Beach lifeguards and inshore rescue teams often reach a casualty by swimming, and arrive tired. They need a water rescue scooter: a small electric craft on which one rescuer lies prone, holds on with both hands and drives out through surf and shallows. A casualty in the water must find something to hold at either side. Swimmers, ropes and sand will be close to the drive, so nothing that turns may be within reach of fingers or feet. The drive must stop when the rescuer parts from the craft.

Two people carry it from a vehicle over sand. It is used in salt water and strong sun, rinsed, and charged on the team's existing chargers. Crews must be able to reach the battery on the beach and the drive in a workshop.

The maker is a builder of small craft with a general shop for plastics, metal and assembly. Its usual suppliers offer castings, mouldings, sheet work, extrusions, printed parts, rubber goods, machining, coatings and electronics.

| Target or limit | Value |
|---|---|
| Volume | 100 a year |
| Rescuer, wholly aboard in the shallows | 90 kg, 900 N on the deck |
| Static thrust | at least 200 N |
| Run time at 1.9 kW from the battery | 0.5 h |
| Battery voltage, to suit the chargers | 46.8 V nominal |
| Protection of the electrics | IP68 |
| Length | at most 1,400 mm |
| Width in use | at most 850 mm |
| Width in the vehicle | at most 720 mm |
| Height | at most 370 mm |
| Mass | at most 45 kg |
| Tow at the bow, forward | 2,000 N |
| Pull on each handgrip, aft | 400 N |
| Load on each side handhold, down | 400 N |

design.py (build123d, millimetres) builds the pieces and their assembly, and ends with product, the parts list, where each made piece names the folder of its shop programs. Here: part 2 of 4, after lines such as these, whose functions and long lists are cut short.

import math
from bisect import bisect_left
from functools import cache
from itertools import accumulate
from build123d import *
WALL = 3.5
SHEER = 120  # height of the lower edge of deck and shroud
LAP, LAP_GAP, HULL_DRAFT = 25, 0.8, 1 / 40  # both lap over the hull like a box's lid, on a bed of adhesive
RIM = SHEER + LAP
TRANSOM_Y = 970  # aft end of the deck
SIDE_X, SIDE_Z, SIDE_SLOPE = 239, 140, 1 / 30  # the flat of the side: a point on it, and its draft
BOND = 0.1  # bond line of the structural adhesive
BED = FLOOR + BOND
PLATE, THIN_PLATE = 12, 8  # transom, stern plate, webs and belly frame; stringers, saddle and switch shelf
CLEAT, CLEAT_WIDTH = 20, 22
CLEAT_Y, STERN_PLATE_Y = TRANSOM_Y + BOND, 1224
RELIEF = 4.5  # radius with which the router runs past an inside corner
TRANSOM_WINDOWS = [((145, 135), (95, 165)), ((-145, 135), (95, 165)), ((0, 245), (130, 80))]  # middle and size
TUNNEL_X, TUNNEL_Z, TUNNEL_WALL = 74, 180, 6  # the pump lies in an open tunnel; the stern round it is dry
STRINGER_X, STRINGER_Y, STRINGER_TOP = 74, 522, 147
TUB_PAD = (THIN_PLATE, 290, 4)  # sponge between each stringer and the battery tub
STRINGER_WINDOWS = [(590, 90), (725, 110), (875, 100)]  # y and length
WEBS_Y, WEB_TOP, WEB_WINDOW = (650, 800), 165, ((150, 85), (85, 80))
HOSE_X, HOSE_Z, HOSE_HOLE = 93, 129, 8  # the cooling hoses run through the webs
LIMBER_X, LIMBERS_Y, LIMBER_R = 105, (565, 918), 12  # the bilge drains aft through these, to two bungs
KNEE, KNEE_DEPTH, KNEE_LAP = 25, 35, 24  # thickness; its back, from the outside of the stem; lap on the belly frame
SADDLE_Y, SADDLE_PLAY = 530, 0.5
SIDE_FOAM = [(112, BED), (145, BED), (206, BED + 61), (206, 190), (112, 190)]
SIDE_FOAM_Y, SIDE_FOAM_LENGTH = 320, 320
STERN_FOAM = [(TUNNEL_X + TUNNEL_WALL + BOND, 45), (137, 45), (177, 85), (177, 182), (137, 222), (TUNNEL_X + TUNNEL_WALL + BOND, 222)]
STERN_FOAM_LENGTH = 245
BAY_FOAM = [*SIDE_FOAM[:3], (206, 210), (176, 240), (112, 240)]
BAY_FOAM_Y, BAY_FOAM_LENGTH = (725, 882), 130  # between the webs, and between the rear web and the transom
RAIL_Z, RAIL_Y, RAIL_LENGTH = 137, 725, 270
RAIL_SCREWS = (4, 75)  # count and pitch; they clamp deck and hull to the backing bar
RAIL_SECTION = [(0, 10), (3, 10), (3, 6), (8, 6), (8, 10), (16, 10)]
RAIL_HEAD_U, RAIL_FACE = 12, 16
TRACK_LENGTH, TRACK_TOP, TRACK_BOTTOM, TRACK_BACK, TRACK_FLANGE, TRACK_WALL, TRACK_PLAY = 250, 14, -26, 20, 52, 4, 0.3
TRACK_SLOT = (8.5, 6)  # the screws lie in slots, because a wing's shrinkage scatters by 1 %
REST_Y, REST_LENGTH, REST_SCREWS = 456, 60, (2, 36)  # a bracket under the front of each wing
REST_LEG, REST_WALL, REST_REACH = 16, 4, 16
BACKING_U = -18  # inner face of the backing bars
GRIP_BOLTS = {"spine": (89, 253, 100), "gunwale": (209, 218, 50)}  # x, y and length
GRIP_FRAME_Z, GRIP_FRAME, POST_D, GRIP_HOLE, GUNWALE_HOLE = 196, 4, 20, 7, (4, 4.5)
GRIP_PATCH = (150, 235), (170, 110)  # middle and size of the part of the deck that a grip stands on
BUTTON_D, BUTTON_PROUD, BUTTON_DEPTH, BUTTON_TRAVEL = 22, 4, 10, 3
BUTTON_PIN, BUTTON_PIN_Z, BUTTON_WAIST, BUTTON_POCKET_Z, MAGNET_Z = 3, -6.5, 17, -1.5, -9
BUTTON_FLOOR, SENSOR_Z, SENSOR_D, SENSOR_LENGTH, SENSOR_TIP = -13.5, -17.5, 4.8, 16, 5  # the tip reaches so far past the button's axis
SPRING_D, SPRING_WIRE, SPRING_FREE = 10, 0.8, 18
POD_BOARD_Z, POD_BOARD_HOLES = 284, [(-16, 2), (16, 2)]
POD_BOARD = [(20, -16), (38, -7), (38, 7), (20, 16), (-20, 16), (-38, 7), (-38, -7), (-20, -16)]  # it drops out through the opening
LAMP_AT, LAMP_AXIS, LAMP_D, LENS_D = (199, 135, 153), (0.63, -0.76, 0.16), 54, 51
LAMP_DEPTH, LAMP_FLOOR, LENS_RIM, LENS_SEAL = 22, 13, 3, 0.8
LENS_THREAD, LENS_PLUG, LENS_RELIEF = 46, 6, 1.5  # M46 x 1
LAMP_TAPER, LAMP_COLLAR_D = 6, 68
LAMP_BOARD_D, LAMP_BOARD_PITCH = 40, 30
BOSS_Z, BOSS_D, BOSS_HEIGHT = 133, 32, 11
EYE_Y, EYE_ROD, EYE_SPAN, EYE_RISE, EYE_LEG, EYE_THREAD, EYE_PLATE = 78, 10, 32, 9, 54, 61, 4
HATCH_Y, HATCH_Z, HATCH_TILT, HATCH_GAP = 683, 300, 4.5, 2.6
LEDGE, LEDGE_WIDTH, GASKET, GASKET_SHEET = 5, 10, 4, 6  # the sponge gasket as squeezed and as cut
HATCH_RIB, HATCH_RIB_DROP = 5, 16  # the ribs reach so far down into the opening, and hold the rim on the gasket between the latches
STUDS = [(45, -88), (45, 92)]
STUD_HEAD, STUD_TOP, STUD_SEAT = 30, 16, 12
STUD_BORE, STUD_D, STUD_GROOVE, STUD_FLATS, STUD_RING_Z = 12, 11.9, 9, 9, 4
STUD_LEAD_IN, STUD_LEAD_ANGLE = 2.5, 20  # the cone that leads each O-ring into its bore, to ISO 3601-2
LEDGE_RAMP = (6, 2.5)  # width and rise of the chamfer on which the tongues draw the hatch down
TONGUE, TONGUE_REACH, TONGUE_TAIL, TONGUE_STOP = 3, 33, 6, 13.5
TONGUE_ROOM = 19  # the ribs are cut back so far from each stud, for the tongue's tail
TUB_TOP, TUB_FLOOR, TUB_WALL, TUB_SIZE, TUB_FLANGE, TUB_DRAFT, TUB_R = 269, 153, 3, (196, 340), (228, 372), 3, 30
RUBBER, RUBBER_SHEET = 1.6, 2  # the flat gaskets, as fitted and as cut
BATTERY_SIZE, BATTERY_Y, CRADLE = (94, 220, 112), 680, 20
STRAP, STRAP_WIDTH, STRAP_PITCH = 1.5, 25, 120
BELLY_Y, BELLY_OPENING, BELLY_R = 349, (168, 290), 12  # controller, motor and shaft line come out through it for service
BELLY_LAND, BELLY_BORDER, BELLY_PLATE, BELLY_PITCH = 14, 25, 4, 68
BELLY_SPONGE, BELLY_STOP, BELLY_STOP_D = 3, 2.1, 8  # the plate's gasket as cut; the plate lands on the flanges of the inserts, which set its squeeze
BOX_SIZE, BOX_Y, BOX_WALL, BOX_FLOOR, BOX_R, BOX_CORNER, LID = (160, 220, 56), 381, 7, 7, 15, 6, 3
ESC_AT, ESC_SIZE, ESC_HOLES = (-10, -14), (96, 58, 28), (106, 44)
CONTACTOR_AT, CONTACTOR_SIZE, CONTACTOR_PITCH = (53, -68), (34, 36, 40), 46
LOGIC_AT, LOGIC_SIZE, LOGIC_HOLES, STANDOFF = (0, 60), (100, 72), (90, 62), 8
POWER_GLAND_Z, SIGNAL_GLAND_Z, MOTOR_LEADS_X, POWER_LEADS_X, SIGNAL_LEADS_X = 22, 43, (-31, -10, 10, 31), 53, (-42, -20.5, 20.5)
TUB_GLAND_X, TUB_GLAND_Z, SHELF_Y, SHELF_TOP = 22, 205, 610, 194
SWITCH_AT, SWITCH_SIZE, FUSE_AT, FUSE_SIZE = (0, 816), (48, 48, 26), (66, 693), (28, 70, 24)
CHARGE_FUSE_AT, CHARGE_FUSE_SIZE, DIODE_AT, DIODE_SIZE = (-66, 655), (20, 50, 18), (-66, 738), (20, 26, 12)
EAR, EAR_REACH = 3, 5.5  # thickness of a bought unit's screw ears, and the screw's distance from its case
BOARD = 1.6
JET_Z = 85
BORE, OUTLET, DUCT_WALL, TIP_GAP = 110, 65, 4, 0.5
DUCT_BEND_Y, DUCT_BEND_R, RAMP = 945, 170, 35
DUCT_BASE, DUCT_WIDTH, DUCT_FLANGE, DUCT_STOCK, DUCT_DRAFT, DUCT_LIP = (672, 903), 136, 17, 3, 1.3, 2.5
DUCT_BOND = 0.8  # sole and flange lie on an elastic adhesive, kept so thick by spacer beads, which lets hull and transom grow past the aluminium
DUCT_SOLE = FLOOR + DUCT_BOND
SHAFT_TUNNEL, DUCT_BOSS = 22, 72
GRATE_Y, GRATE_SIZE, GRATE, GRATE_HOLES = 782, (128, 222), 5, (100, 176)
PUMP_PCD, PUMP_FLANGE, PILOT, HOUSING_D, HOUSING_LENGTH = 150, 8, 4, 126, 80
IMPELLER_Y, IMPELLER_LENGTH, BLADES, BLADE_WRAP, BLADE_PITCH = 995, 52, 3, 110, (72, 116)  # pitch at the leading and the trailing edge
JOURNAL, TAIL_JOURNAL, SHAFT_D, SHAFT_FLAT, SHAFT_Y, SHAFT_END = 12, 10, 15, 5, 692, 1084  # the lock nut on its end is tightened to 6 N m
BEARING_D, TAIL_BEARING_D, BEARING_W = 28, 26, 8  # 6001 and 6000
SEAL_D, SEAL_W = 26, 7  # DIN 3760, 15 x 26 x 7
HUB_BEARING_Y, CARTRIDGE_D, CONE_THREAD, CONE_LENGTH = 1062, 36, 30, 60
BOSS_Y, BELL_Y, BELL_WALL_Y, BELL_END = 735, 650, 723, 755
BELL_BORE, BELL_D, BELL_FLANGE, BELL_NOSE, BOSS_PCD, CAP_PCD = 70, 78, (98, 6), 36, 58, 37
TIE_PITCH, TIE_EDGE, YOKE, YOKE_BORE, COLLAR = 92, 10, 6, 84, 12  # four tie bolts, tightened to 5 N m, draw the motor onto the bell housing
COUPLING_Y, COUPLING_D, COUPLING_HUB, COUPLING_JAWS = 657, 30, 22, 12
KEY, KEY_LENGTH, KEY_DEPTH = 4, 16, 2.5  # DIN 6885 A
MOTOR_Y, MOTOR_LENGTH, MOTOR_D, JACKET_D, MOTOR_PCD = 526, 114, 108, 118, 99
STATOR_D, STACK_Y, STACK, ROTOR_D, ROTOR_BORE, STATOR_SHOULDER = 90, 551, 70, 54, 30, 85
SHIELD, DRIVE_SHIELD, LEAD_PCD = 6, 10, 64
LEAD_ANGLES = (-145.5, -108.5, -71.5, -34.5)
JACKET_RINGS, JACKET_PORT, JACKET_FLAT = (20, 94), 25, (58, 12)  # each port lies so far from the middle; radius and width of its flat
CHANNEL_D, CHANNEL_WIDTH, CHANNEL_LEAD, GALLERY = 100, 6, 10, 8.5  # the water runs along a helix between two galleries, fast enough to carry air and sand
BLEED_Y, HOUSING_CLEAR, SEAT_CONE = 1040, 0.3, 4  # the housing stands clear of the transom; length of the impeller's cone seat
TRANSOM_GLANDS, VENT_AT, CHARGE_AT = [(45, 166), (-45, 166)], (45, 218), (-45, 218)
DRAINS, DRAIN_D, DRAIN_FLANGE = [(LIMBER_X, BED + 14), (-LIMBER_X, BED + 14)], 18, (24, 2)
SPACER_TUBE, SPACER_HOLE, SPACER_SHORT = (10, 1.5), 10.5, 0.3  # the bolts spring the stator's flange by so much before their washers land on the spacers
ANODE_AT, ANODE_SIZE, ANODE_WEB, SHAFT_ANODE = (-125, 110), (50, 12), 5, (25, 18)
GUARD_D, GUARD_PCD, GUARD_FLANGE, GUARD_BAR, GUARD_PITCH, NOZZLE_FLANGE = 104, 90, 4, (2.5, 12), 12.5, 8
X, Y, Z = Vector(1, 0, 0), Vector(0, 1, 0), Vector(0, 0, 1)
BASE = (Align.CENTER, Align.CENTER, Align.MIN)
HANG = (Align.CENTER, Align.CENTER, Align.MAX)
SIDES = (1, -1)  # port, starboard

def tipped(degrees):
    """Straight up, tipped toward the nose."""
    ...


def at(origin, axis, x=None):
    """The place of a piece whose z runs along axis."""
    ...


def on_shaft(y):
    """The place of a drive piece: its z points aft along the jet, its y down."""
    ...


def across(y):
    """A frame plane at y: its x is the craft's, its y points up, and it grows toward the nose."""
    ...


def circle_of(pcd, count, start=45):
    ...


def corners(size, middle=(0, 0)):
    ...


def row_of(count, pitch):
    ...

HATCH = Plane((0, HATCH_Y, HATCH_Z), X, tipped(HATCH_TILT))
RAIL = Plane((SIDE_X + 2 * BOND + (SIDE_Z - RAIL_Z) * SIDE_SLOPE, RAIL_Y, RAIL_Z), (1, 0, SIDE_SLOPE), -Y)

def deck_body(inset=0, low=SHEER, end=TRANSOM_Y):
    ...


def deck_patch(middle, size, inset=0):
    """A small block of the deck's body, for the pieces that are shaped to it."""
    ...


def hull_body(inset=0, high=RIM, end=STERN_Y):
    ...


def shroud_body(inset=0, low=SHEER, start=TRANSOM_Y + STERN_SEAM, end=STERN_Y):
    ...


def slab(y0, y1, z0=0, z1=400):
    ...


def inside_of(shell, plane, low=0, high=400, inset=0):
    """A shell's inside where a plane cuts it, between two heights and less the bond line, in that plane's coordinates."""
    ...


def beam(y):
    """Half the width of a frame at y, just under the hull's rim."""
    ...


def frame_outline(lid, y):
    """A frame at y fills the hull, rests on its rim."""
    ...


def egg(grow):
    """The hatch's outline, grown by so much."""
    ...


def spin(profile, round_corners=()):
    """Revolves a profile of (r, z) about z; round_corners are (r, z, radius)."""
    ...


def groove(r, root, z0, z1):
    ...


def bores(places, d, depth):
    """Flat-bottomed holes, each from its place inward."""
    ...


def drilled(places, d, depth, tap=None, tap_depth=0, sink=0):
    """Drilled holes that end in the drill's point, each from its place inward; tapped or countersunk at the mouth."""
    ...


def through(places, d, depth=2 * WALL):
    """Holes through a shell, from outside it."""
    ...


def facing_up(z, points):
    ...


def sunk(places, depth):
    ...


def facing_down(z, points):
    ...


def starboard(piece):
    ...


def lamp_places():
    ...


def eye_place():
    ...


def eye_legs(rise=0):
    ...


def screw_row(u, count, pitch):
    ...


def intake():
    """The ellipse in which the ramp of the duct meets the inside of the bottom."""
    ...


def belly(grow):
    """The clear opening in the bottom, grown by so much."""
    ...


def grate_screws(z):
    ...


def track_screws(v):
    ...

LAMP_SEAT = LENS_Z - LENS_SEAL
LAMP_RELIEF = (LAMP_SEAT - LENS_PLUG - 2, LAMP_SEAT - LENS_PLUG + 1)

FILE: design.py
LAMP_BODY = [(6, -LAMP_DEPTH), (LAMP_D / 2 - LAMP_TAPER, -LAMP_DEPTH), (LAMP_D / 2 - 0.2, -LAMP_FLOOR - 1), (LAMP_D / 2 - 0.2, 0.5), (LAMP_D / 2 - 0.7, 1), (LENS_D / 2 + 0.15, 1), (LENS_D / 2 + 0.15, LAMP_SEAT),
             (LENS_THREAD / 2, LAMP_SEAT), *groove(LENS_THREAD / 2, LENS_THREAD / 2 + 0.3, *LAMP_RELIEF[::-1])[:3], (LENS_THREAD / 2 - 0.55, LAMP_RELIEF[0]), (LENS_THREAD / 2 - 0.55, -LAMP_FLOOR), (6, -LAMP_FLOOR)]


def lamp_screws(rise=0):
    return [Pos(x, 0, rise - LAMP_FLOOR) for x in row_of(2, LAMP_BOARD_PITCH)]


def make_lamp_body():
    with BuildPart() as body:
        add(spin(LAMP_BODY))
        add(drilled(lamp_screws(), 2.5, 7, 3, 5.5), mode=Mode.SUBTRACT)
    return body.part


@cache
def make_port_lamp_collar():
    """A cup behind the deck, in which the lamp is bonded and seats on its cone."""
    bore, seat = LAMP_D / 2, -LAMP_FLOOR - 1
    lip = (bore - 0.6 * LAMP_TAPER, seat - 0.6 * (LAMP_DEPTH + seat))
    cup = lamp_places()[0] * spin([(bore, 3), (bore, seat), lip, (bore, lip[1]), (LAMP_COLLAR_D / 2, seat + 4), (LAMP_COLLAR_D / 2, 3)])
    with BuildPart() as collar:
        add(cup & slab(0, 300, RIM + 3 * BOND) & deck_body(WALL + BOND))
        add(cup & hull_body(WALL + 3 * BOND, RIM + 3 * BOND))
    return collar.part


def make_starboard_lamp_collar():
    return starboard(make_port_lamp_collar())


LENS_CROWN = 2


def make_lamp_lens():
    """It screws into the lamp's body from outside, onto a rubber washer; a rubber cup turns it."""
    plug, root = LENS_THREAD / 2, LENS_THREAD / 2 - 0.8
    with BuildPart() as lens:
        with BuildSketch(Plane.XZ):
            with BuildLine():
                Polyline((0, LENS_RIM + LENS_CROWN), (0, -LENS_PLUG), (plug - 0.7, -LENS_PLUG), (plug, 0.7 - LENS_PLUG), *groove(plug, root, -LENS_RELIEF, 0)[:3], (LENS_D / 2, 0), (LENS_D / 2, LENS_RIM))
                TangentArc((0, LENS_RIM + LENS_CROWN), (LENS_D / 2, LENS_RIM), tangent=(1, 0))
            make_face()
        revolve(axis=Axis.Z)
    return lens.part


BOSS_PEG = 6.4
NOSE_BOSS = [(0, -WALL), (BOSS_PEG / 2, -WALL), (BOSS_PEG / 2, 0), (BOSS_D / 2, 0), (BOSS_D / 2, 3), (7, BOSS_HEIGHT), (0, BOSS_HEIGHT)], [(7, BOSS_HEIGHT, 8), (BOSS_D / 2, 3, 4)]


def make_nose_boss():
    with BuildPart() as boss:
        add(spin(*NOSE_BOSS))
    return boss.part


def make_tow_eye():
    """A U-bolt; its legs, threaded M10, run in through the stem."""
    with BuildPart() as eye:
        with BuildLine(Plane.YZ) as path:
            Line((-EYE_SPAN / 2, -EYE_LEG), (-EYE_SPAN / 2, EYE_RISE))
            ThreePointArc((-EYE_SPAN / 2, EYE_RISE), (0, EYE_RISE + EYE_SPAN / 2), (EYE_SPAN / 2, EYE_RISE))
            Line((EYE_SPAN / 2, EYE_RISE), (EYE_SPAN / 2, -EYE_LEG))
        with BuildSketch(Plane((0, -EYE_SPAN / 2, -EYE_LEG))):
            Circle(EYE_ROD / 2)
        sweep(path=path.line)
    return eye.part


def stud_places():
    """Each latch with its tongue shut, pointing outboard, and the way it turns to open."""
    return [(HATCH.location * Pos(side * x, y) * Rot(0, 0, 90 - 90 * side), side * (1 if y < 0 else -1)) for x, y in STUDS for side in SIDES]


HATCH_PATCH = (0, HATCH_Y), (240, 390)


def make_hatch():
    with BuildPart() as hatch:
        extrude(HATCH.offset(GASKET) * egg(-HATCH_GAP / 2), 40, HATCH.z_dir)
        extrude(HATCH.offset(GASKET) * egg(-LEDGE_WIDTH), 40, HATCH.z_dir, mode=Mode.SUBTRACT)
        with BuildSketch(HATCH.offset(GASKET + 2)) as ribs:
            Rectangle(HATCH_RIB, 320)
            with Locations(*[(0, y) for _, y in STUDS], (0, 0)):
                Rectangle(190, HATCH_RIB)
            add(egg(-LEDGE_WIDTH + 2), mode=Mode.INTERSECT)
        extrude(amount=40)
        with BuildSketch(HATCH.offset(-HATCH_RIB_DROP)):
            add(ribs.sketch_local)
            add(egg(-LEDGE_WIDTH - HATCH_GAP), mode=Mode.INTERSECT)
        extrude(amount=40)
        with Locations(*[place * Pos(-TONGUE_ROOM, 0, 1 - LEDGE) for place, _ in stud_places()]):
            Box(TONGUE_ROOM + TONGUE_REACH, 2 * HATCH_RIB, HATCH_RIB_DROP, align=(Align.MIN, Align.CENTER, Align.MAX), mode=Mode.SUBTRACT)
        for place, turn in stud_places():
            add(place * spin([(0, 0.3 - LEDGE), (10, 0.3 - LEDGE), (10, GASKET + 1), (STUD_HEAD / 2 + 4, STUD_SEAT - 3), (STUD_HEAD / 2 + 4, 30), (0, 30)]))
            stop = TONGUE_TAIL / 2 + 2.5
            add(bores([place * Pos(-TONGUE_STOP, turn * stop, STUD_SEAT), place * Pos(stop, -turn * TONGUE_STOP, STUD_SEAT)], 5, STUD_SEAT + LEDGE + TONGUE))
        add(Solid.extrude(HATCH.offset(GASKET + 1) * egg(-LEDGE_WIDTH + 1).face(), HATCH.z_dir * 39) - deck_patch(*HATCH_PATCH, WALL))
        add(deck_patch(*HATCH_PATCH), mode=Mode.INTERSECT)
        studs = [place for place, _ in stud_places()]
        add(bores([p * Pos(0, 0, 30) for p in studs], STUD_HEAD + HATCH_GAP + 1, 30 - STUD_SEAT) + bores([p * Pos(0, 0, 20) for p in studs], STUD_BORE, 30), mode=Mode.SUBTRACT)
        with Locations(*[p * Pos(0, 0, STUD_SEAT) for p in studs]):
            Cone(STUD_BORE / 2, STUD_BORE / 2 + STUD_LEAD_IN * math.tan(math.radians(STUD_LEAD_ANGLE)), STUD_LEAD_IN, align=HANG, mode=Mode.SUBTRACT)
    return hatch.part


STUD = [(0, -LEDGE - TONGUE + 0.2), (STUD_D / 2, -LEDGE - TONGUE + 0.2), *groove(STUD_D / 2, STUD_GROOVE / 2, STUD_RING_Z - 1.4, STUD_RING_Z + 1.4),
        (STUD_D / 2, STUD_SEAT), (STUD_HEAD / 2, STUD_SEAT), (STUD_HEAD / 2, STUD_TOP - 0.4), (STUD_HEAD / 2 - 0.4, STUD_TOP), (0, STUD_TOP)]


def make_latch_stud():
    with BuildPart() as stud:
        add(spin(STUD))
        with BuildSketch(Plane.XY.offset(-LEDGE)):
            Rectangle(20, 20)
            Rectangle(20, STUD_FLATS, mode=Mode.SUBTRACT)
        extrude(amount=-TONGUE, mode=Mode.SUBTRACT)
        add(drilled([at((0, 0, STUD[0][1]), -Z)], 4.2, 10.5, 5, 8.5), mode=Mode.SUBTRACT)
        with BuildSketch(Plane.XY.offset(STUD_TOP)):
            SlotOverall(12, 2, rotation=90)  # for a coin
        extrude(amount=-2, mode=Mode.SUBTRACT)
    return stud.part


BUTTON_BODY = [(0, BUTTON_PROUD), (BUTTON_D / 2, BUTTON_PROUD), (BUTTON_D / 2, BUTTON_PIN_Z + BUTTON_PIN / 2 + BUTTON_TRAVEL), (BUTTON_WAIST / 2, BUTTON_PIN_Z + BUTTON_PIN / 2 + BUTTON_TRAVEL),
               (BUTTON_WAIST / 2, BUTTON_PIN_Z - BUTTON_PIN / 2), (BUTTON_D / 2, BUTTON_PIN_Z - BUTTON_PIN / 2), (BUTTON_D / 2, 0.5 - BUTTON_DEPTH), (BUTTON_D / 2 - 0.5, -BUTTON_DEPTH),
               (SPRING_D / 2 + 0.5, -BUTTON_DEPTH), (SPRING_D / 2 + 0.5, BUTTON_POCKET_Z), (3.05, BUTTON_POCKET_Z), (3.05, MAGNET_Z + 10), (0, MAGNET_Z + 10)], [(BUTTON_D / 2, BUTTON_PROUD, 1.5)]


def make_button():
    """A pin through the grip runs in its waist, and stops it both ways."""
    with BuildPart() as button:
        add(spin(*BUTTON_BODY))
    return button.part


def make_button_spring():
    with BuildPart() as spring:
        with BuildSketch():
            Circle(SPRING_D / 2)
            Circle(SPRING_D / 2 - SPRING_WIRE, mode=Mode.SUBTRACT)
        extrude(amount=BUTTON_POCKET_Z - BUTTON_FLOOR)
    return spring.part


# ---- Frame, foam and wing rails


BELLY_FRONT = BELLY_Y - BELLY_OPENING[1] / 2 - BELLY_BORDER
KNEE_PLANE = Plane.YZ.offset(-KNEE / 2)


def knee_holes():
    return [KNEE_PLANE.location.inverse() * place for place in eye_legs(-WALL)]


def make_stem_knee():
    """A beam behind the stem, from the rim down onto the belly frame; the tow eye is bolted through it."""
    back = sorted(tuple(KNEE_PLANE.to_local_coords((eye_place() * Pos(0, y, -KNEE_DEPTH)).position))[:2] for y in (-EYE_SPAN, 3 * EYE_SPAN))
    notch, end = (BELLY_FRONT - BOND, BED + PLATE + BOND), BELLY_FRONT + KNEE_LAP
    with BuildPart() as knee:
        with BuildSketch():
            add(inside_of(hull_body, KNEE_PLANE.offset(KNEE), 0, RIM - 1))
            Polygon((0, 0), (notch[0], 0), notch, (end, notch[1]), (end, notch[1] + KNEE_LAP), *back[::-1], (0, RIM), align=None, mode=Mode.INTERSECT)
            with Locations((notch[0] + RELIEF + 1, notch[1])):
                Circle(RELIEF + 1, mode=Mode.SUBTRACT)
        extrude(amount=KNEE, dir=Z)
        add(through(knee_holes(), 10.5, KNEE_DEPTH), mode=Mode.SUBTRACT)
    return knee.part


PUMP_BOLTS = [(x, JET_Z + z) for x, z in circle_of(PUMP_PCD, 4)]


def make_transom():
    """Carries the pump and closes the front of its tunnel; beside and over the tunnel it is open to the stern."""
    y = TRANSOM_Y - 0.5
    with BuildPart() as transom:
        with BuildSketch():
            add(frame_outline(deck_body, y))
            for middle, size in TRANSOM_WINDOWS:
                with Locations(middle):
                    RectangleRounded(*size, 30, mode=Mode.SUBTRACT)
            reliefs, limbers = ([(side * x, z) for side in SIDES] for x, z in ((beam(y), RIM + BOND - RELIEF), (LIMBER_X, BED)))
            for points, d in (([(0, JET_Z)], BORE + 2 * (DUCT_WALL + BOND)), (PUMP_BOLTS, SPACER_HOLE), (TRANSOM_GLANDS, 12), (reliefs, 2 * RELIEF), (limbers, 2 * LIMBER_R)):  # the glands are M12 x 1.5
                with Locations(*points):
                    Circle(d / 2, mode=Mode.SUBTRACT)
        extrude(amount=PLATE, dir=Z)
    return transom.part


TUNNEL_LENGTH, TUNNEL_Y = STERN_PLATE_Y - TRANSOM_Y - 2 * BOND, (TRANSOM_Y + STERN_PLATE_Y) / 2


def make_tunnel_wall():
    with BuildPart() as wall:
        Box(TUNNEL_LENGTH, TUNNEL_Z - BOND - BED, TUNNEL_WALL, align=(Align.CENTER, Align.MIN, Align.MIN))
    return wall.part


def make_tunnel_roof():
    with BuildPart() as roof:
        Box(2 * (TUNNEL_X + TUNNEL_WALL), TUNNEL_LENGTH, TUNNEL_WALL, align=BASE)
    return roof.part


DRAIN_SOCKET = [(6, -PLATE), (DRAIN_D / 2 - 0.5, -PLATE), (DRAIN_D / 2, 0.5 - PLATE), (DRAIN_D / 2, 0), (DRAIN_FLANGE[0] / 2, 0), (DRAIN_FLANGE[0] / 2, DRAIN_FLANGE[1]), (6, DRAIN_FLANGE[1])]


def make_drain_socket():
    with BuildPart() as socket:
        add(spin(DRAIN_SOCKET))  # M12 x 1.5
    return socket.part


def make_shroud_cleat():
    """An arch on the back of the transom, on which the front of the shroud is bonded."""
    with BuildPart() as cleat:
        with BuildSketch():
            add(inside_of(shroud_body, across(CLEAT_Y + CLEAT), RIM + BOND))
            add(inside_of(shroud_body, across(CLEAT_Y + CLEAT), inset=CLEAT_WIDTH), mode=Mode.SUBTRACT)
        extrude(amount=CLEAT, dir=Z)
    return cleat.part


NOZZLE_TIP = OUTLET + 2 * DUCT_WALL + 5
ANODE_HOLE, INSERT_HOLE = facing_down(0, [ANODE_AT]), (6, 9)


def make_stern_plate():
    """Closes the stern round the tunnel's mouth, and carries the end of the shroud."""
    y = STERN_PLATE_Y + PLATE
    with BuildPart() as plate:
        with BuildSketch():
            add(frame_outline(shroud_body, y))
            Rectangle(2 * beam(y), 600, mode=Mode.INTERSECT)
            RectangleRounded(2 * TUNNEL_X, 2 * TUNNEL_Z, 8, mode=Mode.SUBTRACT)
            for points, d in ((DRAINS, DRAIN_D + 2 * BOND), ([CHARGE_AT], 22.4), ([VENT_AT], 12)):  # the vent is M12 x 1.5
                with Locations(*points):
                    Circle(d / 2, mode=Mode.SUBTRACT)
        extrude(amount=PLATE, dir=Z)
        add(drilled(ANODE_HOLE, *INSERT_HOLE), mode=Mode.SUBTRACT)
    return plate.part


def make_outlet_guard():
    """Five streamlined bars that stand in the free jet, behind the nozzle."""
    bore, depth = OUTLET / 2 + 3, GUARD_BAR[1] + 1
    with BuildPart() as guard:
        with BuildSketch(Plane.XZ):
            with Locations(*[(x, depth / 2) for x in row_of(5, GUARD_PITCH)]):
                Ellipse(*[size / 2 for size in GUARD_BAR])
        extrude(amount=GUARD_D / 2, both=True)
        Cylinder(bore + 2, depth, align=BASE, mode=Mode.INTERSECT)
        add(spin([(bore, 0), (GUARD_D / 2, 0), (GUARD_D / 2, GUARD_FLANGE), (bore + 4, GUARD_FLANGE), (bore + 4, depth), (bore, depth)], [(bore + 4, depth, 2), (GUARD_D / 2, GUARD_FLANGE, 2)]))
        add(bores(facing_up(GUARD_FLANGE, circle_of(GUARD_PCD, 4)), 4.8, GUARD_FLANGE), mode=Mode.SUBTRACT)
    return guard.part


TIE_HOLES = corners((TIE_PITCH, TIE_PITCH))


def make_stringer():
    end, top = TRANSOM_Y - PLATE - BOND, STRINGER_TOP - BOND
    with BuildPart() as stringer:
        with BuildSketch():
            Polygon((STRINGER_Y, BED), (end, BED), (end, top), (STRINGER_Y + 15, top), (STRINGER_Y, top - 15), align=None)
            for y, length in STRINGER_WINDOWS:
                with Locations((y, JET_Z)):
                    SlotOverall(length, 70, mode=Mode.SUBTRACT)
            with Locations(*[(y, BED) for y in LIMBERS_Y]):
                Circle(LIMBER_R, mode=Mode.SUBTRACT)
        extrude(amount=THIN_PLATE)
    return stringer.part


def make_web():
    """Takes the roll moment of a wing from its backing bar to deck, bottom and stringer."""
    root, (middle, size) = STRINGER_X + THIN_PLATE + BOND, WEB_WINDOW
    low, high = (RAIL.from_local_coords((BACKING_U - BOND, v)) for v in (SHEER - RAIL_Z - BOND, RIM - RAIL_Z + 1))
    notch = [(low.X, low.Z), (high.X, RIM + BOND)]
    with BuildPart() as web:
        with BuildSketch():
            add(frame_outline(deck_body, WEBS_Y[1]))
            Polygon((root, 0), (300, 0), (300, WEB_TOP), (middle[0], WEB_TOP), (root, HOSE_Z + 12), align=None, mode=Mode.INTERSECT)
            Polygon(notch[0], (300, low.Z), (300, RIM + BOND), notch[1], align=None, mode=Mode.SUBTRACT)
            with Locations(middle):
                RectangleRounded(*size, 25, mode=Mode.SUBTRACT)
            for points, radius in (([(x + RELIEF - 2 * BOND, z) for x, z in notch], RELIEF), ([(LIMBER_X, BED)], LIMBER_R), ([(HOSE_X, HOSE_Z)], HOSE_HOLE / 2)):
                with Locations(*points):
                    Circle(radius, mode=Mode.SUBTRACT)
        extrude(amount=PLATE, dir=Z)
    return web.part


def make_motor_saddle():
    """Lifts the motor onto its pilot, and catches it in a hard landing; the bell housing and its collar slide out over it."""
    with BuildPart() as saddle:
        with BuildSketch():
            with Locations((0, BED)):
                Rectangle(2 * (STRINGER_X - BOND), JET_Z - JACKET_D / 2 - SADDLE_PLAY - BED, align=(Align.CENTER, Align.MIN))
        extrude(amount=THIN_PLATE)
    return saddle.part


def foam_block(section, length):
    with BuildPart() as block:
        with BuildSketch():
            Polygon(*section, align=None)
        extrude(amount=length / 2, both=True)
    return block.part


def make_side_foam():
    return foam_block(SIDE_FOAM, SIDE_FOAM_LENGTH)


def make_stern_foam():
    return foam_block(STERN_FOAM, STERN_FOAM_LENGTH)


def make_bay_foam():
    return foam_block(BAY_FOAM, BAY_FOAM_LENGTH)


RAIL_PROFILE = [(u, -v) for u, v in RAIL_SECTION] + RAIL_SECTION[::-1]
RAIL_STOP_Z = TRACK_LENGTH / 2 + 2
RAIL_HOLES = screw_row(RAIL_FACE, *RAIL_SCREWS)
RAIL_PINS = [at((RAIL_HEAD_U, RAIL_SECTION[-1][1], z), Y) for z in (0, RAIL_STOP_Z)]  # for the lock pin and the stop pin


def make_wing_rail():
    with BuildPart() as rail:
        with BuildSketch():
            Polygon(*RAIL_PROFILE, align=None)
        extrude(amount=RAIL_LENGTH / 2, both=True)
        add(drilled(RAIL_HOLES, 6.6, 20, sink=13.5) + drilled(RAIL_PINS[:1], 4.4, 24) + drilled(RAIL_PINS[1:], 4, 24), mode=Mode.SUBTRACT)
    return rail.part


TRACK_MOUTH = [(u + TRACK_PLAY * way, v + TRACK_PLAY) for (u, v), way in zip(RAIL_SECTION[2:], (1, -1, -1, 1))]
TRACK_PROFILE = [*TRACK_MOUTH, *[(u, -v) for u, v in TRACK_MOUTH[::-1]], (TRACK_MOUTH[0][0], TRACK_BOTTOM), (TRACK_BACK, TRACK_BOTTOM), (TRACK_BACK, TRACK_TOP - TRACK_WALL),
                 (TRACK_FLANGE, TRACK_TOP - TRACK_WALL), (TRACK_FLANGE, TRACK_TOP), (TRACK_MOUTH[0][0], TRACK_TOP)]
LOCK_SEAT = at((RAIL_HEAD_U, TRACK_BOTTOM, 0), -Y)


def make_wing_track():
    with BuildPart() as track:
        with BuildSketch():
            Polygon(*TRACK_PROFILE, align=None)
        extrude(amount=TRACK_LENGTH / 2, both=True)
        with BuildSketch(*[Plane(place.position, Z, Y) for place in track_screws(TRACK_TOP)]):
            SlotOverall(*TRACK_SLOT)
        extrude(amount=-TRACK_WALL, mode=Mode.SUBTRACT)
        add(bores([LOCK_SEAT], 8, 18), mode=Mode.SUBTRACT)  # M8 x 1
    return track.part


REST_TOP = TRACK_TOP - 2 * BOND
REST_PROFILE = [(0, -REST_LEG), (REST_WALL, -REST_LEG), (REST_WALL, REST_TOP - REST_WALL), (REST_REACH, REST_TOP - REST_WALL), (REST_REACH, REST_TOP - 1.5), (REST_REACH - 3, REST_TOP), (0, REST_TOP)]
REST_HOLES = screw_row(REST_WALL, *REST_SCREWS)


def make_wing_rest():
    """The front of the wing rides along its top as the wing slides home."""
    with BuildPart() as rest:
        with BuildSketch():
            Polygon(*REST_PROFILE, align=None)
        extrude(amount=REST_LENGTH / 2, both=True)
        add(bores(REST_HOLES, 6.6, REST_WALL), mode=Mode.SUBTRACT)
    return rest.part


BACKING_FACE = [(-2 * WALL - LAP_GAP - 4 * BOND - (RIM - z) * (SIDE_SLOPE + HULL_DRAFT), z - RAIL_Z) for z in (SHEER, RIM)]  # on the inside of the hull
BACKING_PROFILE = [*BACKING_FACE, *[(BACKING_U, v) for _, v in BACKING_FACE[::-1]]]


def backing_holes(screws):
    return [at((BACKING_U, 0, z), -X) for z in row_of(*screws)]


def backing_bar(length, screws):
    with BuildPart() as bar:
        with BuildSketch():
            Polygon(*BACKING_PROFILE, align=None)
        extrude(amount=length / 2, both=True)
        add(bores(backing_holes(screws), 6, 12), mode=Mode.SUBTRACT)  # M6
    return bar.part


def make_rail_backing():
    return backing_bar(RAIL_LENGTH, RAIL_SCREWS)


def make_rest_backing():
    return backing_bar(REST_LENGTH, REST_SCREWS)


def grip_bolts():
    return [(side * x, y) for x, y, _ in GRIP_BOLTS.values() for side in SIDES]


def make_grip_frame():
    """Ties the four feet of the grips together under the deck."""
    with BuildPart() as frame:
        with BuildSketch():
            with BuildLine():
                FilletPolyline(*sorted(grip_bolts()), radius=30)
                offset(amount=13)
            make_face()
            with Locations(*grip_bolts()):
                Circle(3.3, mode=Mode.SUBTRACT)
        extrude(amount=GRIP_FRAME, dir=Z)
    return frame.part

@cache
def post(foot):
    """A spacer from the grip frame up to the underside of the deck."""
    with BuildPart(mode=Mode.PRIVATE) as spacer:
        with BuildSketch(Plane.XY.offset(GRIP_FRAME_Z)):
            with Locations(GRIP_BOLTS[foot][:2]):
                Circle(POST_D / 2)
                Circle(3.5, mode=Mode.SUBTRACT)
        extrude(amount=110)
        add(Pos(0, 0, -BOND) * deck_patch(*GRIP_PATCH, WALL), mode=Mode.INTERSECT)
    return spacer.part


def make_port_spine_post():
    return post("spine")


def make_starboard_spine_post():
    return starboard(post("spine"))


def make_port_gunwale_post():
    return post("gunwale")


def make_starboard_gunwale_post():
    return starboard(post("gunwale"))


def make_eye_plate():
    with BuildPart() as plate:
        with BuildSketch():
            RectangleRounded(KNEE, EYE_SPAN + 24, 8)
            with GridLocations(0, EYE_SPAN, 1, 2):
                Circle(5.5, mode=Mode.SUBTRACT)
        extrude(amount=EYE_PLATE)
    return plate.part


# ---- Battery space


def make_coaming():
    with BuildPart() as coaming:
        extrude(HATCH.offset(-60) * egg(13), 90, HATCH.z_dir)
        add(Pos(0, 0, -BOND) * deck_patch(*HATCH_PATCH, WALL), mode=Mode.INTERSECT)
        split(bisect_by=Plane.XY.offset(TUB_TOP + 1))
        with BuildSketch(Plane.XY.offset(TUB_TOP + BOND)):
            with Locations((0, HATCH_Y)):
                RectangleRounded(*TUB_FLANGE, 10)
        extrude(amount=3)
        extrude(HATCH * egg(HATCH_GAP / 2), 40, HATCH.z_dir, mode=Mode.SUBTRACT)
        extrude(HATCH * egg(-LEDGE_WIDTH), -10, HATCH.z_dir, mode=Mode.SUBTRACT)
        extrude(HATCH.offset(-LEDGE) * egg(9), -60, HATCH.z_dir, mode=Mode.SUBTRACT)
        width, rise = LEDGE_RAMP
        loft([HATCH.offset(rise * k - LEDGE) * egg(width * (1 - k) - LEDGE_WIDTH) for k in (-0.5, 1.5)], ruled=True, mode=Mode.SUBTRACT)
    return coaming.part


def make_hatch_gasket():
    with BuildPart() as gasket:
        with BuildSketch():
            add(egg(-HATCH_GAP / 2))
            add(egg(1 - LEDGE_WIDTH), mode=Mode.SUBTRACT)
        extrude(amount=GASKET_SHEET, dir=Z)
    return gasket.part


def make_latch_tongue():
    with BuildPart() as tongue:
        with BuildSketch():
            Circle(10)
            SlotCenterPoint(((TONGUE_REACH - 7) / 2, 0), (TONGUE_REACH - 7, 0), 14)
            Rectangle(TONGUE_STOP + 3, TONGUE_TAIL, align=(Align.MAX, Align.CENTER))
            with BuildSketch(mode=Mode.SUBTRACT):
                Circle(STUD_BORE / 2 + 0.1)
                Rectangle(20, STUD_FLATS + 0.2, mode=Mode.INTERSECT)
        extrude(amount=TONGUE)
    return tongue.part


def tub_plug(grow, plate, top):
    """The shape that the tub's sheet is drawn over, grown by so much, under a plate."""
    wider = grow * (1 - math.tan(math.radians(TUB_DRAFT)))
    with BuildPart(mode=Mode.PRIVATE) as plug:
        with BuildSketch(Plane.XY.offset(TUB_TOP - grow)):
            RectangleRounded(TUB_SIZE[0] + 2 * wider, TUB_SIZE[1] + 2 * wider, TUB_R + wider)
        extrude(amount=TUB_FLOOR - TUB_TOP, taper=TUB_DRAFT)
        fillet(plug.edges().group_by(Axis.Z)[0], 12 + grow)
        with Locations((0, 0, TUB_TOP - grow)):
            Box(*plate, top, align=BASE)
        fillet(plug.faces().filter_by(Plane.XY).sort_by(Axis.Z)[1].inner_wires()[0].edges(), 6 - grow)
    return plug.part


def tub_wall(way, along, z, depth=0):
    """A place on the outside of the tub's wall that faces that way, in the tub's coordinates."""
    lean = math.radians(TUB_DRAFT)
    half = TUB_SIZE[way.Y != 0] / 2 + TUB_WALL - (TUB_TOP - z) * math.tan(lean)
    sideways = Y if way.Y == 0 else X
    return at(way * half + sideways * along + Z * z, way * math.cos(lean) - Z * math.sin(lean), sideways) * Pos(0, 0, -depth)


TUB = Pos(0, HATCH_Y)
TUB_POWER = [tub_wall(-Y, side * TUB_GLAND_X, TUB_GLAND_Z) for side in SIDES]
TUB_CHARGE, TUB_VENT = tub_wall(Y, -48, TUB_GLAND_Z), tub_wall(Y, -48, TUB_GLAND_Z + 35)
SWITCHGEAR = [Pos(*SWITCH_AT, SHELF_TOP) * Rot(0, 0, 90), *[Pos(*middle, SHELF_TOP) for middle in (FUSE_AT, CHARGE_FUSE_AT, DIODE_AT)]]
SWITCHGEAR_SCREWS = [place * Pos(0, y, EAR) for place, size in zip(SWITCHGEAR, (SWITCH_SIZE, FUSE_SIZE, CHARGE_FUSE_SIZE, DIODE_SIZE)) for y in row_of(2, size[1] + 2 * EAR_REACH)]


def make_battery_tub():
    with BuildPart() as tub:
        add(tub_plug(TUB_WALL, TUB_FLANGE, TUB_WALL))
        add(tub_plug(0, (300, 450), 10), mode=Mode.SUBTRACT)
        add(through(TUB_POWER, 16.5) + through([TUB_CHARGE, TUB_VENT], 12.5), mode=Mode.SUBTRACT)
    return tub.part


def make_switch_shelf():
    """Bonded into the tub round the battery; main switch, fuses and diode are screwed to it through the hatch."""
    narrower = (TUB_TOP - SHELF_TOP + THIN_PLATE) * math.tan(math.radians(TUB_DRAFT)) + BOND
    with BuildPart() as shelf:
        with BuildSketch():
            with Locations((0, HATCH_Y)):
                RectangleRounded(*[size - 2 * narrower for size in TUB_SIZE], TUB_R - narrower)
            with Locations((0, BATTERY_Y)):
                RectangleRounded(BATTERY_SIZE[0] + 8, BATTERY_SIZE[1] + 4, 12, mode=Mode.SUBTRACT)
            split(bisect_by=across(SHELF_Y), keep=Keep.BOTTOM)
            with Locations(*[(place.position.X, place.position.Y) for place in SWITCHGEAR_SCREWS]):
                Circle(1.65, mode=Mode.SUBTRACT)
        extrude(amount=THIN_PLATE, dir=Z)
    return shelf.part


def make_tub_pad():
    with BuildPart() as pad:
        Box(*TUB_PAD, align=BASE)
    return pad.part


def make_battery_cradle():
    with BuildPart() as cradle:
        with BuildSketch():
            RectangleRounded(150, 280, 20)
            RectangleRounded(*BATTERY_SIZE[:2], 12, mode=Mode.SUBTRACT)
            with GridLocations(0, STRAP_PITCH, 1, 2):
                RectangleRounded(BATTERY_SIZE[0] + 12, STRAP_WIDTH + 4, 2, mode=Mode.SUBTRACT)
        extrude(amount=CRADLE)
    return cradle.part


# ---- Belly plate, controller box and boards

BELLY = Pos(0, BELLY_Y, BED)
BELLY_SCREWS = [(side * (BELLY_OPENING[0] + BELLY_LAND) / 2, y) for side in SIDES for y in row_of(5, BELLY_PITCH)] + corners((BELLY_PITCH, BELLY_OPENING[1] + BELLY_LAND))
BELLY_HOLES = facing_down(0, BELLY_SCREWS)


def make_belly_frame():
    """Bonded over the opening in the bottom; its inserts sit in blind holes."""
    with BuildPart() as frame:
        extrude(belly(BELLY_BORDER), PLATE)
        extrude(belly(0), PLATE, mode=Mode.SUBTRACT)
        add(drilled(BELLY_HOLES, *INSERT_HOLE), mode=Mode.SUBTRACT)
    return frame.part


def make_belly_gasket():
    with BuildPart() as gasket:
        with BuildSketch():
            add(belly(BELLY_LAND))
            add(belly(0), mode=Mode.SUBTRACT)
            with Locations(*BELLY_SCREWS):
                Circle(BELLY_STOP_D / 2, mode=Mode.SUBTRACT)
        extrude(amount=BELLY_SPONGE)
    return gasket.part


def make_belly_plate():
    """Closes the bottom, and carries the controller box, whose heat it gives to the sea."""
    with BuildPart() as plate:
        extrude(belly(BELLY_LAND), BELLY_PLATE)
        add(drilled(BELLY_HOLES, 5.5, BELLY_PLATE + 1, sink=11.2), mode=Mode.SUBTRACT)
    return plate.part


BOX = Pos(0, BOX_Y, BED - BELLY_STOP + BOND)
LOGIC = BOX * Pos(*LOGIC_AT, BOX_FLOOR + STANDOFF) * Rot(0, 0, 180)
LID_SCREWS = corners([size - 2 * BOX_CORNER for size in BOX_SIZE[:2]]) + corners((BOX_SIZE[0] - BOX_WALL, 70)) + [(0, y) for y in row_of(2, BOX_SIZE[1] - BOX_WALL)]
GEAR_SCREWS = corners(ESC_HOLES, ESC_AT) + [(CONTACTOR_AT[0], CONTACTOR_AT[1] + y) for y in row_of(2, CONTACTOR_PITCH)]
LOGIC_SCREWS = corners(LOGIC_HOLES, LOGIC_AT)
BOX_MOTOR_GLANDS, BOX_POWER_GLANDS, BOX_SIGNAL_GLANDS = (
    [at((x, -BOX_SIZE[1] / 2, z), -Y, Z) for x in row] for row, z in ((MOTOR_LEADS_X, POWER_GLAND_Z), ((POWER_LEADS_X, -POWER_LEADS_X), POWER_GLAND_Z), (SIGNAL_LEADS_X, SIGNAL_GLAND_Z)))


def box_outline(inner=False):
    with BuildSketch(mode=Mode.PRIVATE) as outline:
        RectangleRounded(*[size - 2 * BOX_WALL * inner for size in BOX_SIZE[:2]], BOX_R if inner else BOX_CORNER)
    return outline.sketch


def make_controller_box():
    """Its glands face forward, so that the leads lie in a loop, and let it drop out of the hull."""
    with BuildPart() as box:
        extrude(box_outline(), BOX_SIZE[2])
        extrude(Pos(0, 0, BOX_FLOOR) * box_outline(True), BOX_SIZE[2], mode=Mode.SUBTRACT)
        add(drilled(facing_up(BOX_SIZE[2], LID_SCREWS), 2.5, 9.5, 3, 7.5), mode=Mode.SUBTRACT)
        add(bores(facing_up(BOX_FLOOR, GEAR_SCREWS), 4, BOX_FLOOR) + bores(facing_up(BOX_FLOOR, LOGIC_SCREWS), 3, BOX_FLOOR), mode=Mode.SUBTRACT)  # M4 and M3
        add(bores(BOX_MOTOR_GLANDS + BOX_SIGNAL_GLANDS, 12, BOX_WALL + 3) + bores(BOX_POWER_GLANDS, 16, BOX_WALL + 3), mode=Mode.SUBTRACT)  # M12 and M16 x 1.5
    return box.part


def make_box_lid():
    with BuildPart() as lid:
        with BuildSketch():
            add(box_outline())
            with Locations(*LID_SCREWS):
                Circle(1.7, mode=Mode.SUBTRACT)
        extrude(amount=LID)
    return lid.part


def make_box_gasket():
    with BuildPart() as gasket:
        with BuildSketch():
            add(box_outline())
            add(box_outline(True), mode=Mode.SUBTRACT)
            with Locations(*LID_SCREWS):
                Circle(1.6, mode=Mode.SUBTRACT)
        extrude(amount=RUBBER_SHEET)
    return gasket.part


def make_logic_board():
    with BuildPart() as board:
        with BuildSketch():
            Rectangle(*LOGIC_SIZE)
            with Locations(*corners(LOGIC_HOLES)):
                Circle(1.6, mode=Mode.SUBTRACT)
        extrude(amount=BOARD)
    return board.part


def make_pod_board():
    with BuildPart() as board:
        with BuildSketch():
            Polygon(*POD_BOARD, align=None)
            with Locations(*POD_BOARD_HOLES):
                Circle(1.6, mode=Mode.SUBTRACT)
        extrude(amount=BOARD)
    return board.part


def make_lamp_board():
    with BuildPart() as board:
        with BuildSketch():
            Circle(LAMP_BOARD_D / 2)
            with GridLocations(LAMP_BOARD_PITCH, 0, 2, 1):
                Circle(1.6, mode=Mode.SUBTRACT)
        extrude(amount=BOARD)
    return board.part


# ---- Motor. Drive pieces are built along z, which points aft; their y points down

MOTOR_SCREWS = circle_of(MOTOR_PCD, 4, 0)
SHOULDER_Z = STACK_Y + STACK - MOTOR_Y
RING_ROOT = MOTOR_D / 2 - 2.4
GALLERIES = [(z - GALLERY / 2, z + GALLERY / 2) for z in (MOTOR_LENGTH / 2 - JACKET_PORT, MOTOR_LENGTH / 2 + JACKET_PORT)]
GALLERY_D = CHANNEL_D - 1
RUN_OUTS = [at((0, way * (CHANNEL_D / 2 - 0.2), z + way * 1.5), way * Y, Z) for way, z in ((-1, GALLERIES[0][1]), (1, GALLERIES[1][0]))]  # a flat blunts each end of the helix's land
MOTOR_HOUSING = [(STATOR_D / 2 + 0.55, 0), (MOTOR_D / 2 - 1, 0), (MOTOR_D / 2, 2), *groove(MOTOR_D / 2, RING_ROOT, JACKET_RINGS[0] - 2, JACKET_RINGS[0] + 2),
                 *[point for span in GALLERIES for point in groove(MOTOR_D / 2, GALLERY_D / 2, *span)], *groove(MOTOR_D / 2, RING_ROOT, JACKET_RINGS[1] - 2, JACKET_RINGS[1] + 2), (MOTOR_D / 2, MOTOR_LENGTH),
                 (STATOR_SHOULDER / 2, MOTOR_LENGTH), (STATOR_SHOULDER / 2, SHOULDER_Z), (STATOR_D / 2 + 0.03, SHOULDER_Z), (STATOR_D / 2 + 0.03, 0.5)]
MOTOR_HOUSING_HOLES = facing_down(0, MOTOR_SCREWS) + facing_up(MOTOR_LENGTH, MOTOR_SCREWS)


def make_motor_housing():
    start = MOTOR_LENGTH / 2 - JACKET_PORT
    with BuildPart(mode=Mode.PRIVATE) as turn:
        with BuildSketch(Plane.XZ):
            with Locations((CHANNEL_D / 2, start)):
                Rectangle(5, CHANNEL_WIDTH, align=(Align.MIN, Align.CENTER))
        sweep(path=Edge.make_helix(CHANNEL_LEAD, CHANNEL_LEAD, CHANNEL_D / 2, (0, 0, start)), is_frenet=True)
    with BuildPart() as housing:
        add(spin(MOTOR_HOUSING))
        for z in range(0, 2 * JACKET_PORT, CHANNEL_LEAD):
            add(Pos(0, 0, z) * turn.part, mode=Mode.SUBTRACT)
        with Locations(*RUN_OUTS):
            Box(CHANNEL_WIDTH, 60, 10, align=BASE, mode=Mode.SUBTRACT)
        add(drilled(MOTOR_HOUSING_HOLES, 3.3, 15, 4, 12), mode=Mode.SUBTRACT)
    return housing.part


JACKET = [(MOTOR_D / 2 + 0.8, 0.1), (JACKET_D / 2, 0.1), (JACKET_D / 2, MOTOR_LENGTH - 0.1), (MOTOR_D / 2 + 0.8, MOTOR_LENGTH - 0.1), (MOTOR_D / 2 + 0.06, MOTOR_LENGTH - 2), (MOTOR_D / 2 + 0.06, 2)]
JACKET_PORTS = [at((side * JACKET_FLAT[0], 0, MOTOR_LENGTH / 2 - side * JACKET_PORT), side * X, -Z) for side in SIDES]


def make_water_jacket():
    with BuildPart() as jacket:
        add(spin(JACKET))
        with Locations(*JACKET_PORTS):
            Box(JACKET_FLAT[1], 40, 5, align=BASE, mode=Mode.SUBTRACT)
        add(bores(JACKET_PORTS, 5, 6), mode=Mode.SUBTRACT)  # M5
    return jacket.part


FRONT_BEARING_Z = 5
FRONT_SHIELD = [(0, -SHIELD), (JACKET_D / 2 - 0.5, -SHIELD), (JACKET_D / 2, 0.5 - SHIELD), (JACKET_D / 2, 0), (STATOR_D / 2, 0), (STATOR_D / 2, 2.5), (STATOR_D / 2 - 0.5, 3), (20, 3),
                (20, FRONT_BEARING_Z + BEARING_W), (BEARING_D / 2 + 0.5, FRONT_BEARING_Z + BEARING_W), (BEARING_D / 2, FRONT_BEARING_Z + BEARING_W - 0.5),
                (BEARING_D / 2, FRONT_BEARING_Z - 0.3), (11, FRONT_BEARING_Z - 0.3), (11, 2), (0, 2)]
MOTOR_GLANDS = [at((LEAD_PCD / 2 * math.cos(math.radians(a)), LEAD_PCD / 2 * math.sin(math.radians(a)), -SHIELD), -Z, X) for a in LEAD_ANGLES]


def make_front_shield():
    with BuildPart() as shield:
        add(spin(FRONT_SHIELD))
        add(bores(facing_down(-SHIELD, MOTOR_SCREWS), 4.5, SHIELD) + bores(MOTOR_GLANDS, 12, SHIELD + 3), mode=Mode.SUBTRACT)  # M12 x 1.5
    return shield.part


DRIVE_END = [(BEARING_D / 2 + 0.5, -3), (STATOR_SHOULDER / 2 - 0.53, -3), (STATOR_SHOULDER / 2 - 0.03, -2.5), (STATOR_SHOULDER / 2 - 0.03, 0), (JACKET_D / 2, 0), (JACKET_D / 2, DRIVE_SHIELD),
             (BELL_BORE / 2 - 0.03, DRIVE_SHIELD), (BELL_BORE / 2 - 0.03, DRIVE_SHIELD + 2.5), (BELL_BORE / 2 - 0.53, DRIVE_SHIELD + 3), (11, DRIVE_SHIELD + 3),
             (11, BEARING_W - 3), (BEARING_D / 2, BEARING_W - 3), (BEARING_D / 2, -2.5)]


def make_drive_shield():
    with BuildPart() as shield:
        add(spin(DRIVE_END))
        add(drilled(facing_up(DRIVE_SHIELD, MOTOR_SCREWS), 4.5, DRIVE_SHIELD, sink=9.2), mode=Mode.SUBTRACT)
    return shield.part


def tie_plate(bore, thickness):
    with BuildPart(mode=Mode.PRIVATE) as plate:
        with BuildSketch():
            RectangleRounded(*[TIE_PITCH + 2 * TIE_EDGE] * 2, TIE_EDGE)
            Circle(bore / 2, mode=Mode.SUBTRACT)
        extrude(amount=thickness)
    return plate.part


def make_motor_yoke():
    """Lies on the front shield, and takes the heads of the tie bolts."""
    with BuildPart() as yoke:
        add(tie_plate(YOKE_BORE, YOKE))
        add(bores(facing_up(YOKE, TIE_HOLES), 6.6, YOKE) + bores(facing_up(YOKE, MOTOR_SCREWS), 4.5, YOKE), mode=Mode.SUBTRACT)
    return yoke.part


def make_bell_collar():
    """Lies behind the bell housing's flange, and takes their threads."""
    with BuildPart() as collar:
        add(tie_plate(BELL_D + 0.6, COLLAR))
        add(bores(facing_up(COLLAR, TIE_HOLES), 6, COLLAR), mode=Mode.SUBTRACT)  # M6
    return collar.part


ROTOR_Y = MOTOR_Y + FRONT_BEARING_Z
DRIVE_BEARING_Y = MOTOR_Y + MOTOR_LENGTH - 3
KEYS_Y = [COUPLING_Y + COUPLING_HUB / 2, COUPLING_Y + 1.5 * COUPLING_HUB + COUPLING_JAWS]


def stepped(start, steps, lead=0.5, cone_at=None):
    """A shaft's profile from (diameter, y where it ends, and a chamfer there if it has one), along z from 0, chamfered at both ends. The shoulder at one y may be a cone."""
    profile, z = [], 0
    for d, y, *chamfers in steps:
        end = y - start
        profile += [(d / 2, z), *([p for c in chamfers for p in ((d / 2, end - c), (d / 2 - c, end))] or [(d / 2, end)])]
        z = end + SEAT_CONE * (y == cone_at)
    (first, _), (last, _) = profile[0], profile[-1]
    return [(0, 0), (first - lead, 0), (first, lead), *profile[1:-1], (last, z - lead), (last - lead, z), (0, z)]


def keyway(z):
    with BuildPart(mode=Mode.PRIVATE) as slot:
        with BuildSketch(Plane((0, KEY_DEPTH - JOURNAL / 2, z), Z, -Y)):
            SlotOverall(KEY_LENGTH, KEY)
        extrude(amount=KEY)
    return slot.part


ROTOR_SHAFT = stepped(ROTOR_Y, [(JOURNAL, ROTOR_Y + BEARING_W), (16, STACK_Y), (ROTOR_BORE - 0.04, STACK_Y + STACK), (35, STACK_Y + STACK + 4), (16, DRIVE_BEARING_Y), (JOURNAL, COUPLING_Y + COUPLING_HUB)])


def make_rotor_shaft():
    with BuildPart() as shaft:
        add(spin(ROTOR_SHAFT))
        add(keyway(KEYS_Y[0] - ROTOR_Y), mode=Mode.SUBTRACT)
    return shaft.part


# ---- Shaft line and pump

WALL_Z, BOSS_FACE_Z, BELL_LENGTH = BELL_WALL_Y - BELL_Y, BOSS_Y - BELL_Y, BELL_END - BELL_Y
NOSE_RING_Z = BOSS_FACE_Z + 9
BELL = [(BELL_BORE / 2 + 0.5, 0), (BELL_FLANGE[0] / 2, 0), (BELL_FLANGE[0] / 2, BELL_FLANGE[1]), (BELL_D / 2, BELL_FLANGE[1]), (BELL_D / 2, BOSS_FACE_Z - 5), (BELL_D / 2 - 5, BOSS_FACE_Z), (BELL_NOSE / 2, BOSS_FACE_Z),
        *groove(BELL_NOSE / 2, BELL_NOSE / 2 - 1.5, NOSE_RING_Z - 1.4, NOSE_RING_Z + 1.4), (BELL_NOSE / 2, BELL_LENGTH - 1), (BELL_NOSE / 2 - 1, BELL_LENGTH), (SHAFT_D / 2 + 0.5, BELL_LENGTH),
        (SHAFT_D / 2 + 0.5, BELL_LENGTH - 4), (SEAL_D / 2, BELL_LENGTH - 4), (SEAL_D / 2, WALL_Z + BEARING_W + 1.7), (SEAL_D / 2 + 0.3, WALL_Z + BEARING_W), (BEARING_D / 2, WALL_Z + BEARING_W), (BEARING_D / 2, WALL_Z + 0.5),
        (BEARING_D / 2 + 0.5, WALL_Z), (BELL_BORE / 2, WALL_Z), (BELL_BORE / 2, 0.5)]
BELL_PORTS = [at((0, way * BELL_D / 2, KEYS_Y[1] - BELL_Y), way * Y) for way in SIDES]  # a drain, and the way to the set screw
WEEP = at((0, BELL_D / 2, WALL_Z + 4.5), Y.rotate(Axis.X, -13))  # what passes the seals drips out here, before it reaches the bearing
CAP_HOLES = circle_of(CAP_PCD, 4)


def make_bell_housing():
    """Carries the motor, the thrust bearing and both lip seals, in line."""
    with BuildPart() as bell:
        add(spin(BELL))
        add(bores(facing_down(WALL_Z, circle_of(BOSS_PCD, 4)), 5.5, BOSS_FACE_Z - WALL_Z), mode=Mode.SUBTRACT)
        add(drilled(facing_down(WALL_Z, CAP_HOLES), 3.3, 9.5, 4, 7.5) + bores(BELL_PORTS, 10, 8) + bores(sunk([WEEP], -1), 3, BELL_D / 2 - 9), mode=Mode.SUBTRACT)
    return bell.part


def make_bearing_cap():
    with BuildPart() as cap:
        with BuildSketch():
            Circle(CAP_PCD / 2 + 5.5)
            Circle(11.5, mode=Mode.SUBTRACT)
            with Locations(*CAP_HOLES):
                Circle(2.25, mode=Mode.SUBTRACT)
        extrude(amount=4)
    return cap.part


IMPELLER_END, JOURNAL_END = IMPELLER_Y + IMPELLER_LENGTH, HUB_BEARING_Y + BEARING_W - 0.5
PUMP_SHAFT = stepped(SHAFT_Y, [(JOURNAL, BELL_WALL_Y - 1.1), (11.5, BELL_WALL_Y), (JOURNAL, BELL_WALL_Y + BEARING_W), (SHAFT_D, IMPELLER_Y), (JOURNAL - 0.02, IMPELLER_END - 0.5, 0.4),
                               (TAIL_JOURNAL, JOURNAL_END, 0.5), (6.2, JOURNAL_END + 2), (8, SHAFT_END)], 0.9, IMPELLER_Y)
FLAT_Z = (IMPELLER_Y + SEAT_CONE - 0.5 - SHAFT_Y, IMPELLER_END - SHAFT_Y)


def make_pump_shaft():
    """The impeller's cone seat is also the lead-in over which the lip seals go on, as DIN 3760 asks."""
    with BuildPart() as shaft:
        add(spin(PUMP_SHAFT))
        add(keyway(KEYS_Y[1] - SHAFT_Y), mode=Mode.SUBTRACT)
        with Locations((0, -SHAFT_FLAT - 0.02, FLAT_Z[0])):
            Box(20, 5, FLAT_Z[1] - FLAT_Z[0], align=(Align.CENTER, Align.MAX, Align.MIN), mode=Mode.SUBTRACT)
    return shaft.part


FLANGE_Y, BOSS_SEAT = TRANSOM_Y - PLATE - DUCT_BOND, (BELL_NOSE + 0.1, BELL_END - BOSS_Y + 1)


def duct_pipe(radius, floor):
    """A level run from the pump, a bend and a ramp, down to that height."""
    start, bend = Vector(0, TRANSOM_Y + PILOT + 1, JET_Z), Vector(0, DUCT_BEND_Y, JET_Z)
    foot = bend - Z * DUCT_BEND_R + tipped(RAMP) * DUCT_BEND_R
    way = Wire([Edge.make_line(start, bend), Edge.make_tangent_arc(bend, -Y, foot), Edge.make_line(foot, foot + (-Y).rotate(Axis.X, RAMP) * 190)])
    return Solid.sweep(Face(Wire.make_circle(radius, Plane(start, X, Y))), way).split(Plane.XY.offset(floor))


def duct_passage():
    return duct_pipe(BORE / 2, BED + DUCT_LIP) + extrude(Pos(0, 0, -20) * intake(), 20 + BED + DUCT_LIP, Z, mode=Mode.PRIVATE)


def duct_pattern():
    """The solid that is rammed up in sand. It parts on the centre plane, and has stock on its three seats."""
    (front, aft), bar, pilot = DUCT_BASE, GRATE_HOLES[1] / 2, BORE / 2 + DUCT_WALL + 2
    sole, land, crest = DUCT_SOLE - DUCT_STOCK, DUCT_SOLE + 6.5, DUCT_SOLE + 17
    with BuildPart(mode=Mode.PRIVATE) as pattern:
        add(duct_pipe(BORE / 2 + DUCT_WALL, BED + 1))
        with BuildSketch(Plane.YZ) as base:  # bonded to the bottom, with a bar at each end for the grate's screws
            Polygon((front, sole), (aft, sole), (aft, crest), (GRATE_Y + bar - 8, crest), (GRATE_Y + 20, land), (GRATE_Y - bar + 20, land), (GRATE_Y - bar + 8, crest),
                    (GRATE_Y - bar - 8, crest), (front, land), align=None)
        extrude(amount=DUCT_WIDTH / 2, both=True, taper=DUCT_DRAFT)
        with BuildSketch(Plane.YZ):  # bolted to the transom
            with Locations((FLANGE_Y - DUCT_FLANGE, JET_Z)):
                RectangleRounded(DUCT_FLANGE + DUCT_STOCK, DUCT_WIDTH, 2.5, align=(Align.MIN, Align.CENTER))
        extrude(amount=DUCT_WIDTH / 2, both=True, taper=DUCT_DRAFT)
        add(on_shaft(FLANGE_Y) * spin([(0, 0), (pilot, 0), (pilot, TRANSOM_Y + PILOT + 2 - FLANGE_Y), (0, TRANSOM_Y + PILOT + 4 - FLANGE_Y)]))
        add(on_shaft(BOSS_Y) * spin([(0, -DUCT_STOCK), (DUCT_BOSS / 2, 1 - DUCT_STOCK), (DUCT_BOSS / 2, 16), (22, 22), (15.5, 32), (15.5, 110), (0, 110)], [(DUCT_BOSS / 2, 16, 3), (22, 22, 10), (15.5, 32, 10)]))
        with BuildSketch(Plane.YZ):  # web from the boss to the roof
            Polygon((BOSS_Y + 8, JET_Z), (BOSS_Y + 8, JET_Z + DUCT_BOSS / 2 - 2), (DUCT_BEND_Y - 30, JET_Z + BORE / 2), (DUCT_BEND_Y - 30, JET_Z), align=None)
        extrude(amount=2.5, both=True, taper=3)
    return pattern.part


BOSS_HOLES = [on_shaft(BOSS_Y) * place for place in facing_down(0, circle_of(BOSS_PCD, 4))]
PUMP_HOLES = [at((x, FLANGE_Y, z), Y) for x, z in PUMP_BOLTS]


def make_intake_duct():
    (seat, depth), pilot, end = BOSS_SEAT, BORE / 2 + DUCT_WALL, TRANSOM_Y + PILOT - FLANGE_Y
    with BuildPart() as duct:
        add(duct_pattern())
        add(duct_passage(), mode=Mode.SUBTRACT)
        split(bisect_by=Plane.XY.offset(DUCT_SOLE))
        add(on_shaft(FLANGE_Y) * spin([(0, end), (pilot, end), (pilot, 0), (PUMP_PCD, 0), (PUMP_PCD, 30), (0, 30)]), mode=Mode.SUBTRACT)
        add(on_shaft(BOSS_Y) * spin([(0, -5), (DUCT_BOSS / 2 + 0.5, -5), (DUCT_BOSS / 2 + 0.5, 0), (seat / 2 + 1, 0), (seat / 2, 1), (seat / 2, depth), (SHAFT_TUNNEL / 2, depth), (SHAFT_TUNNEL / 2, 110), (0, 110)]), mode=Mode.SUBTRACT)
        add(drilled(grate_screws(DUCT_SOLE) + BOSS_HOLES, 4.2, 12.5, 5, 11) + drilled(PUMP_HOLES, 5, 12, 6, 10), mode=Mode.SUBTRACT)
    return duct.part
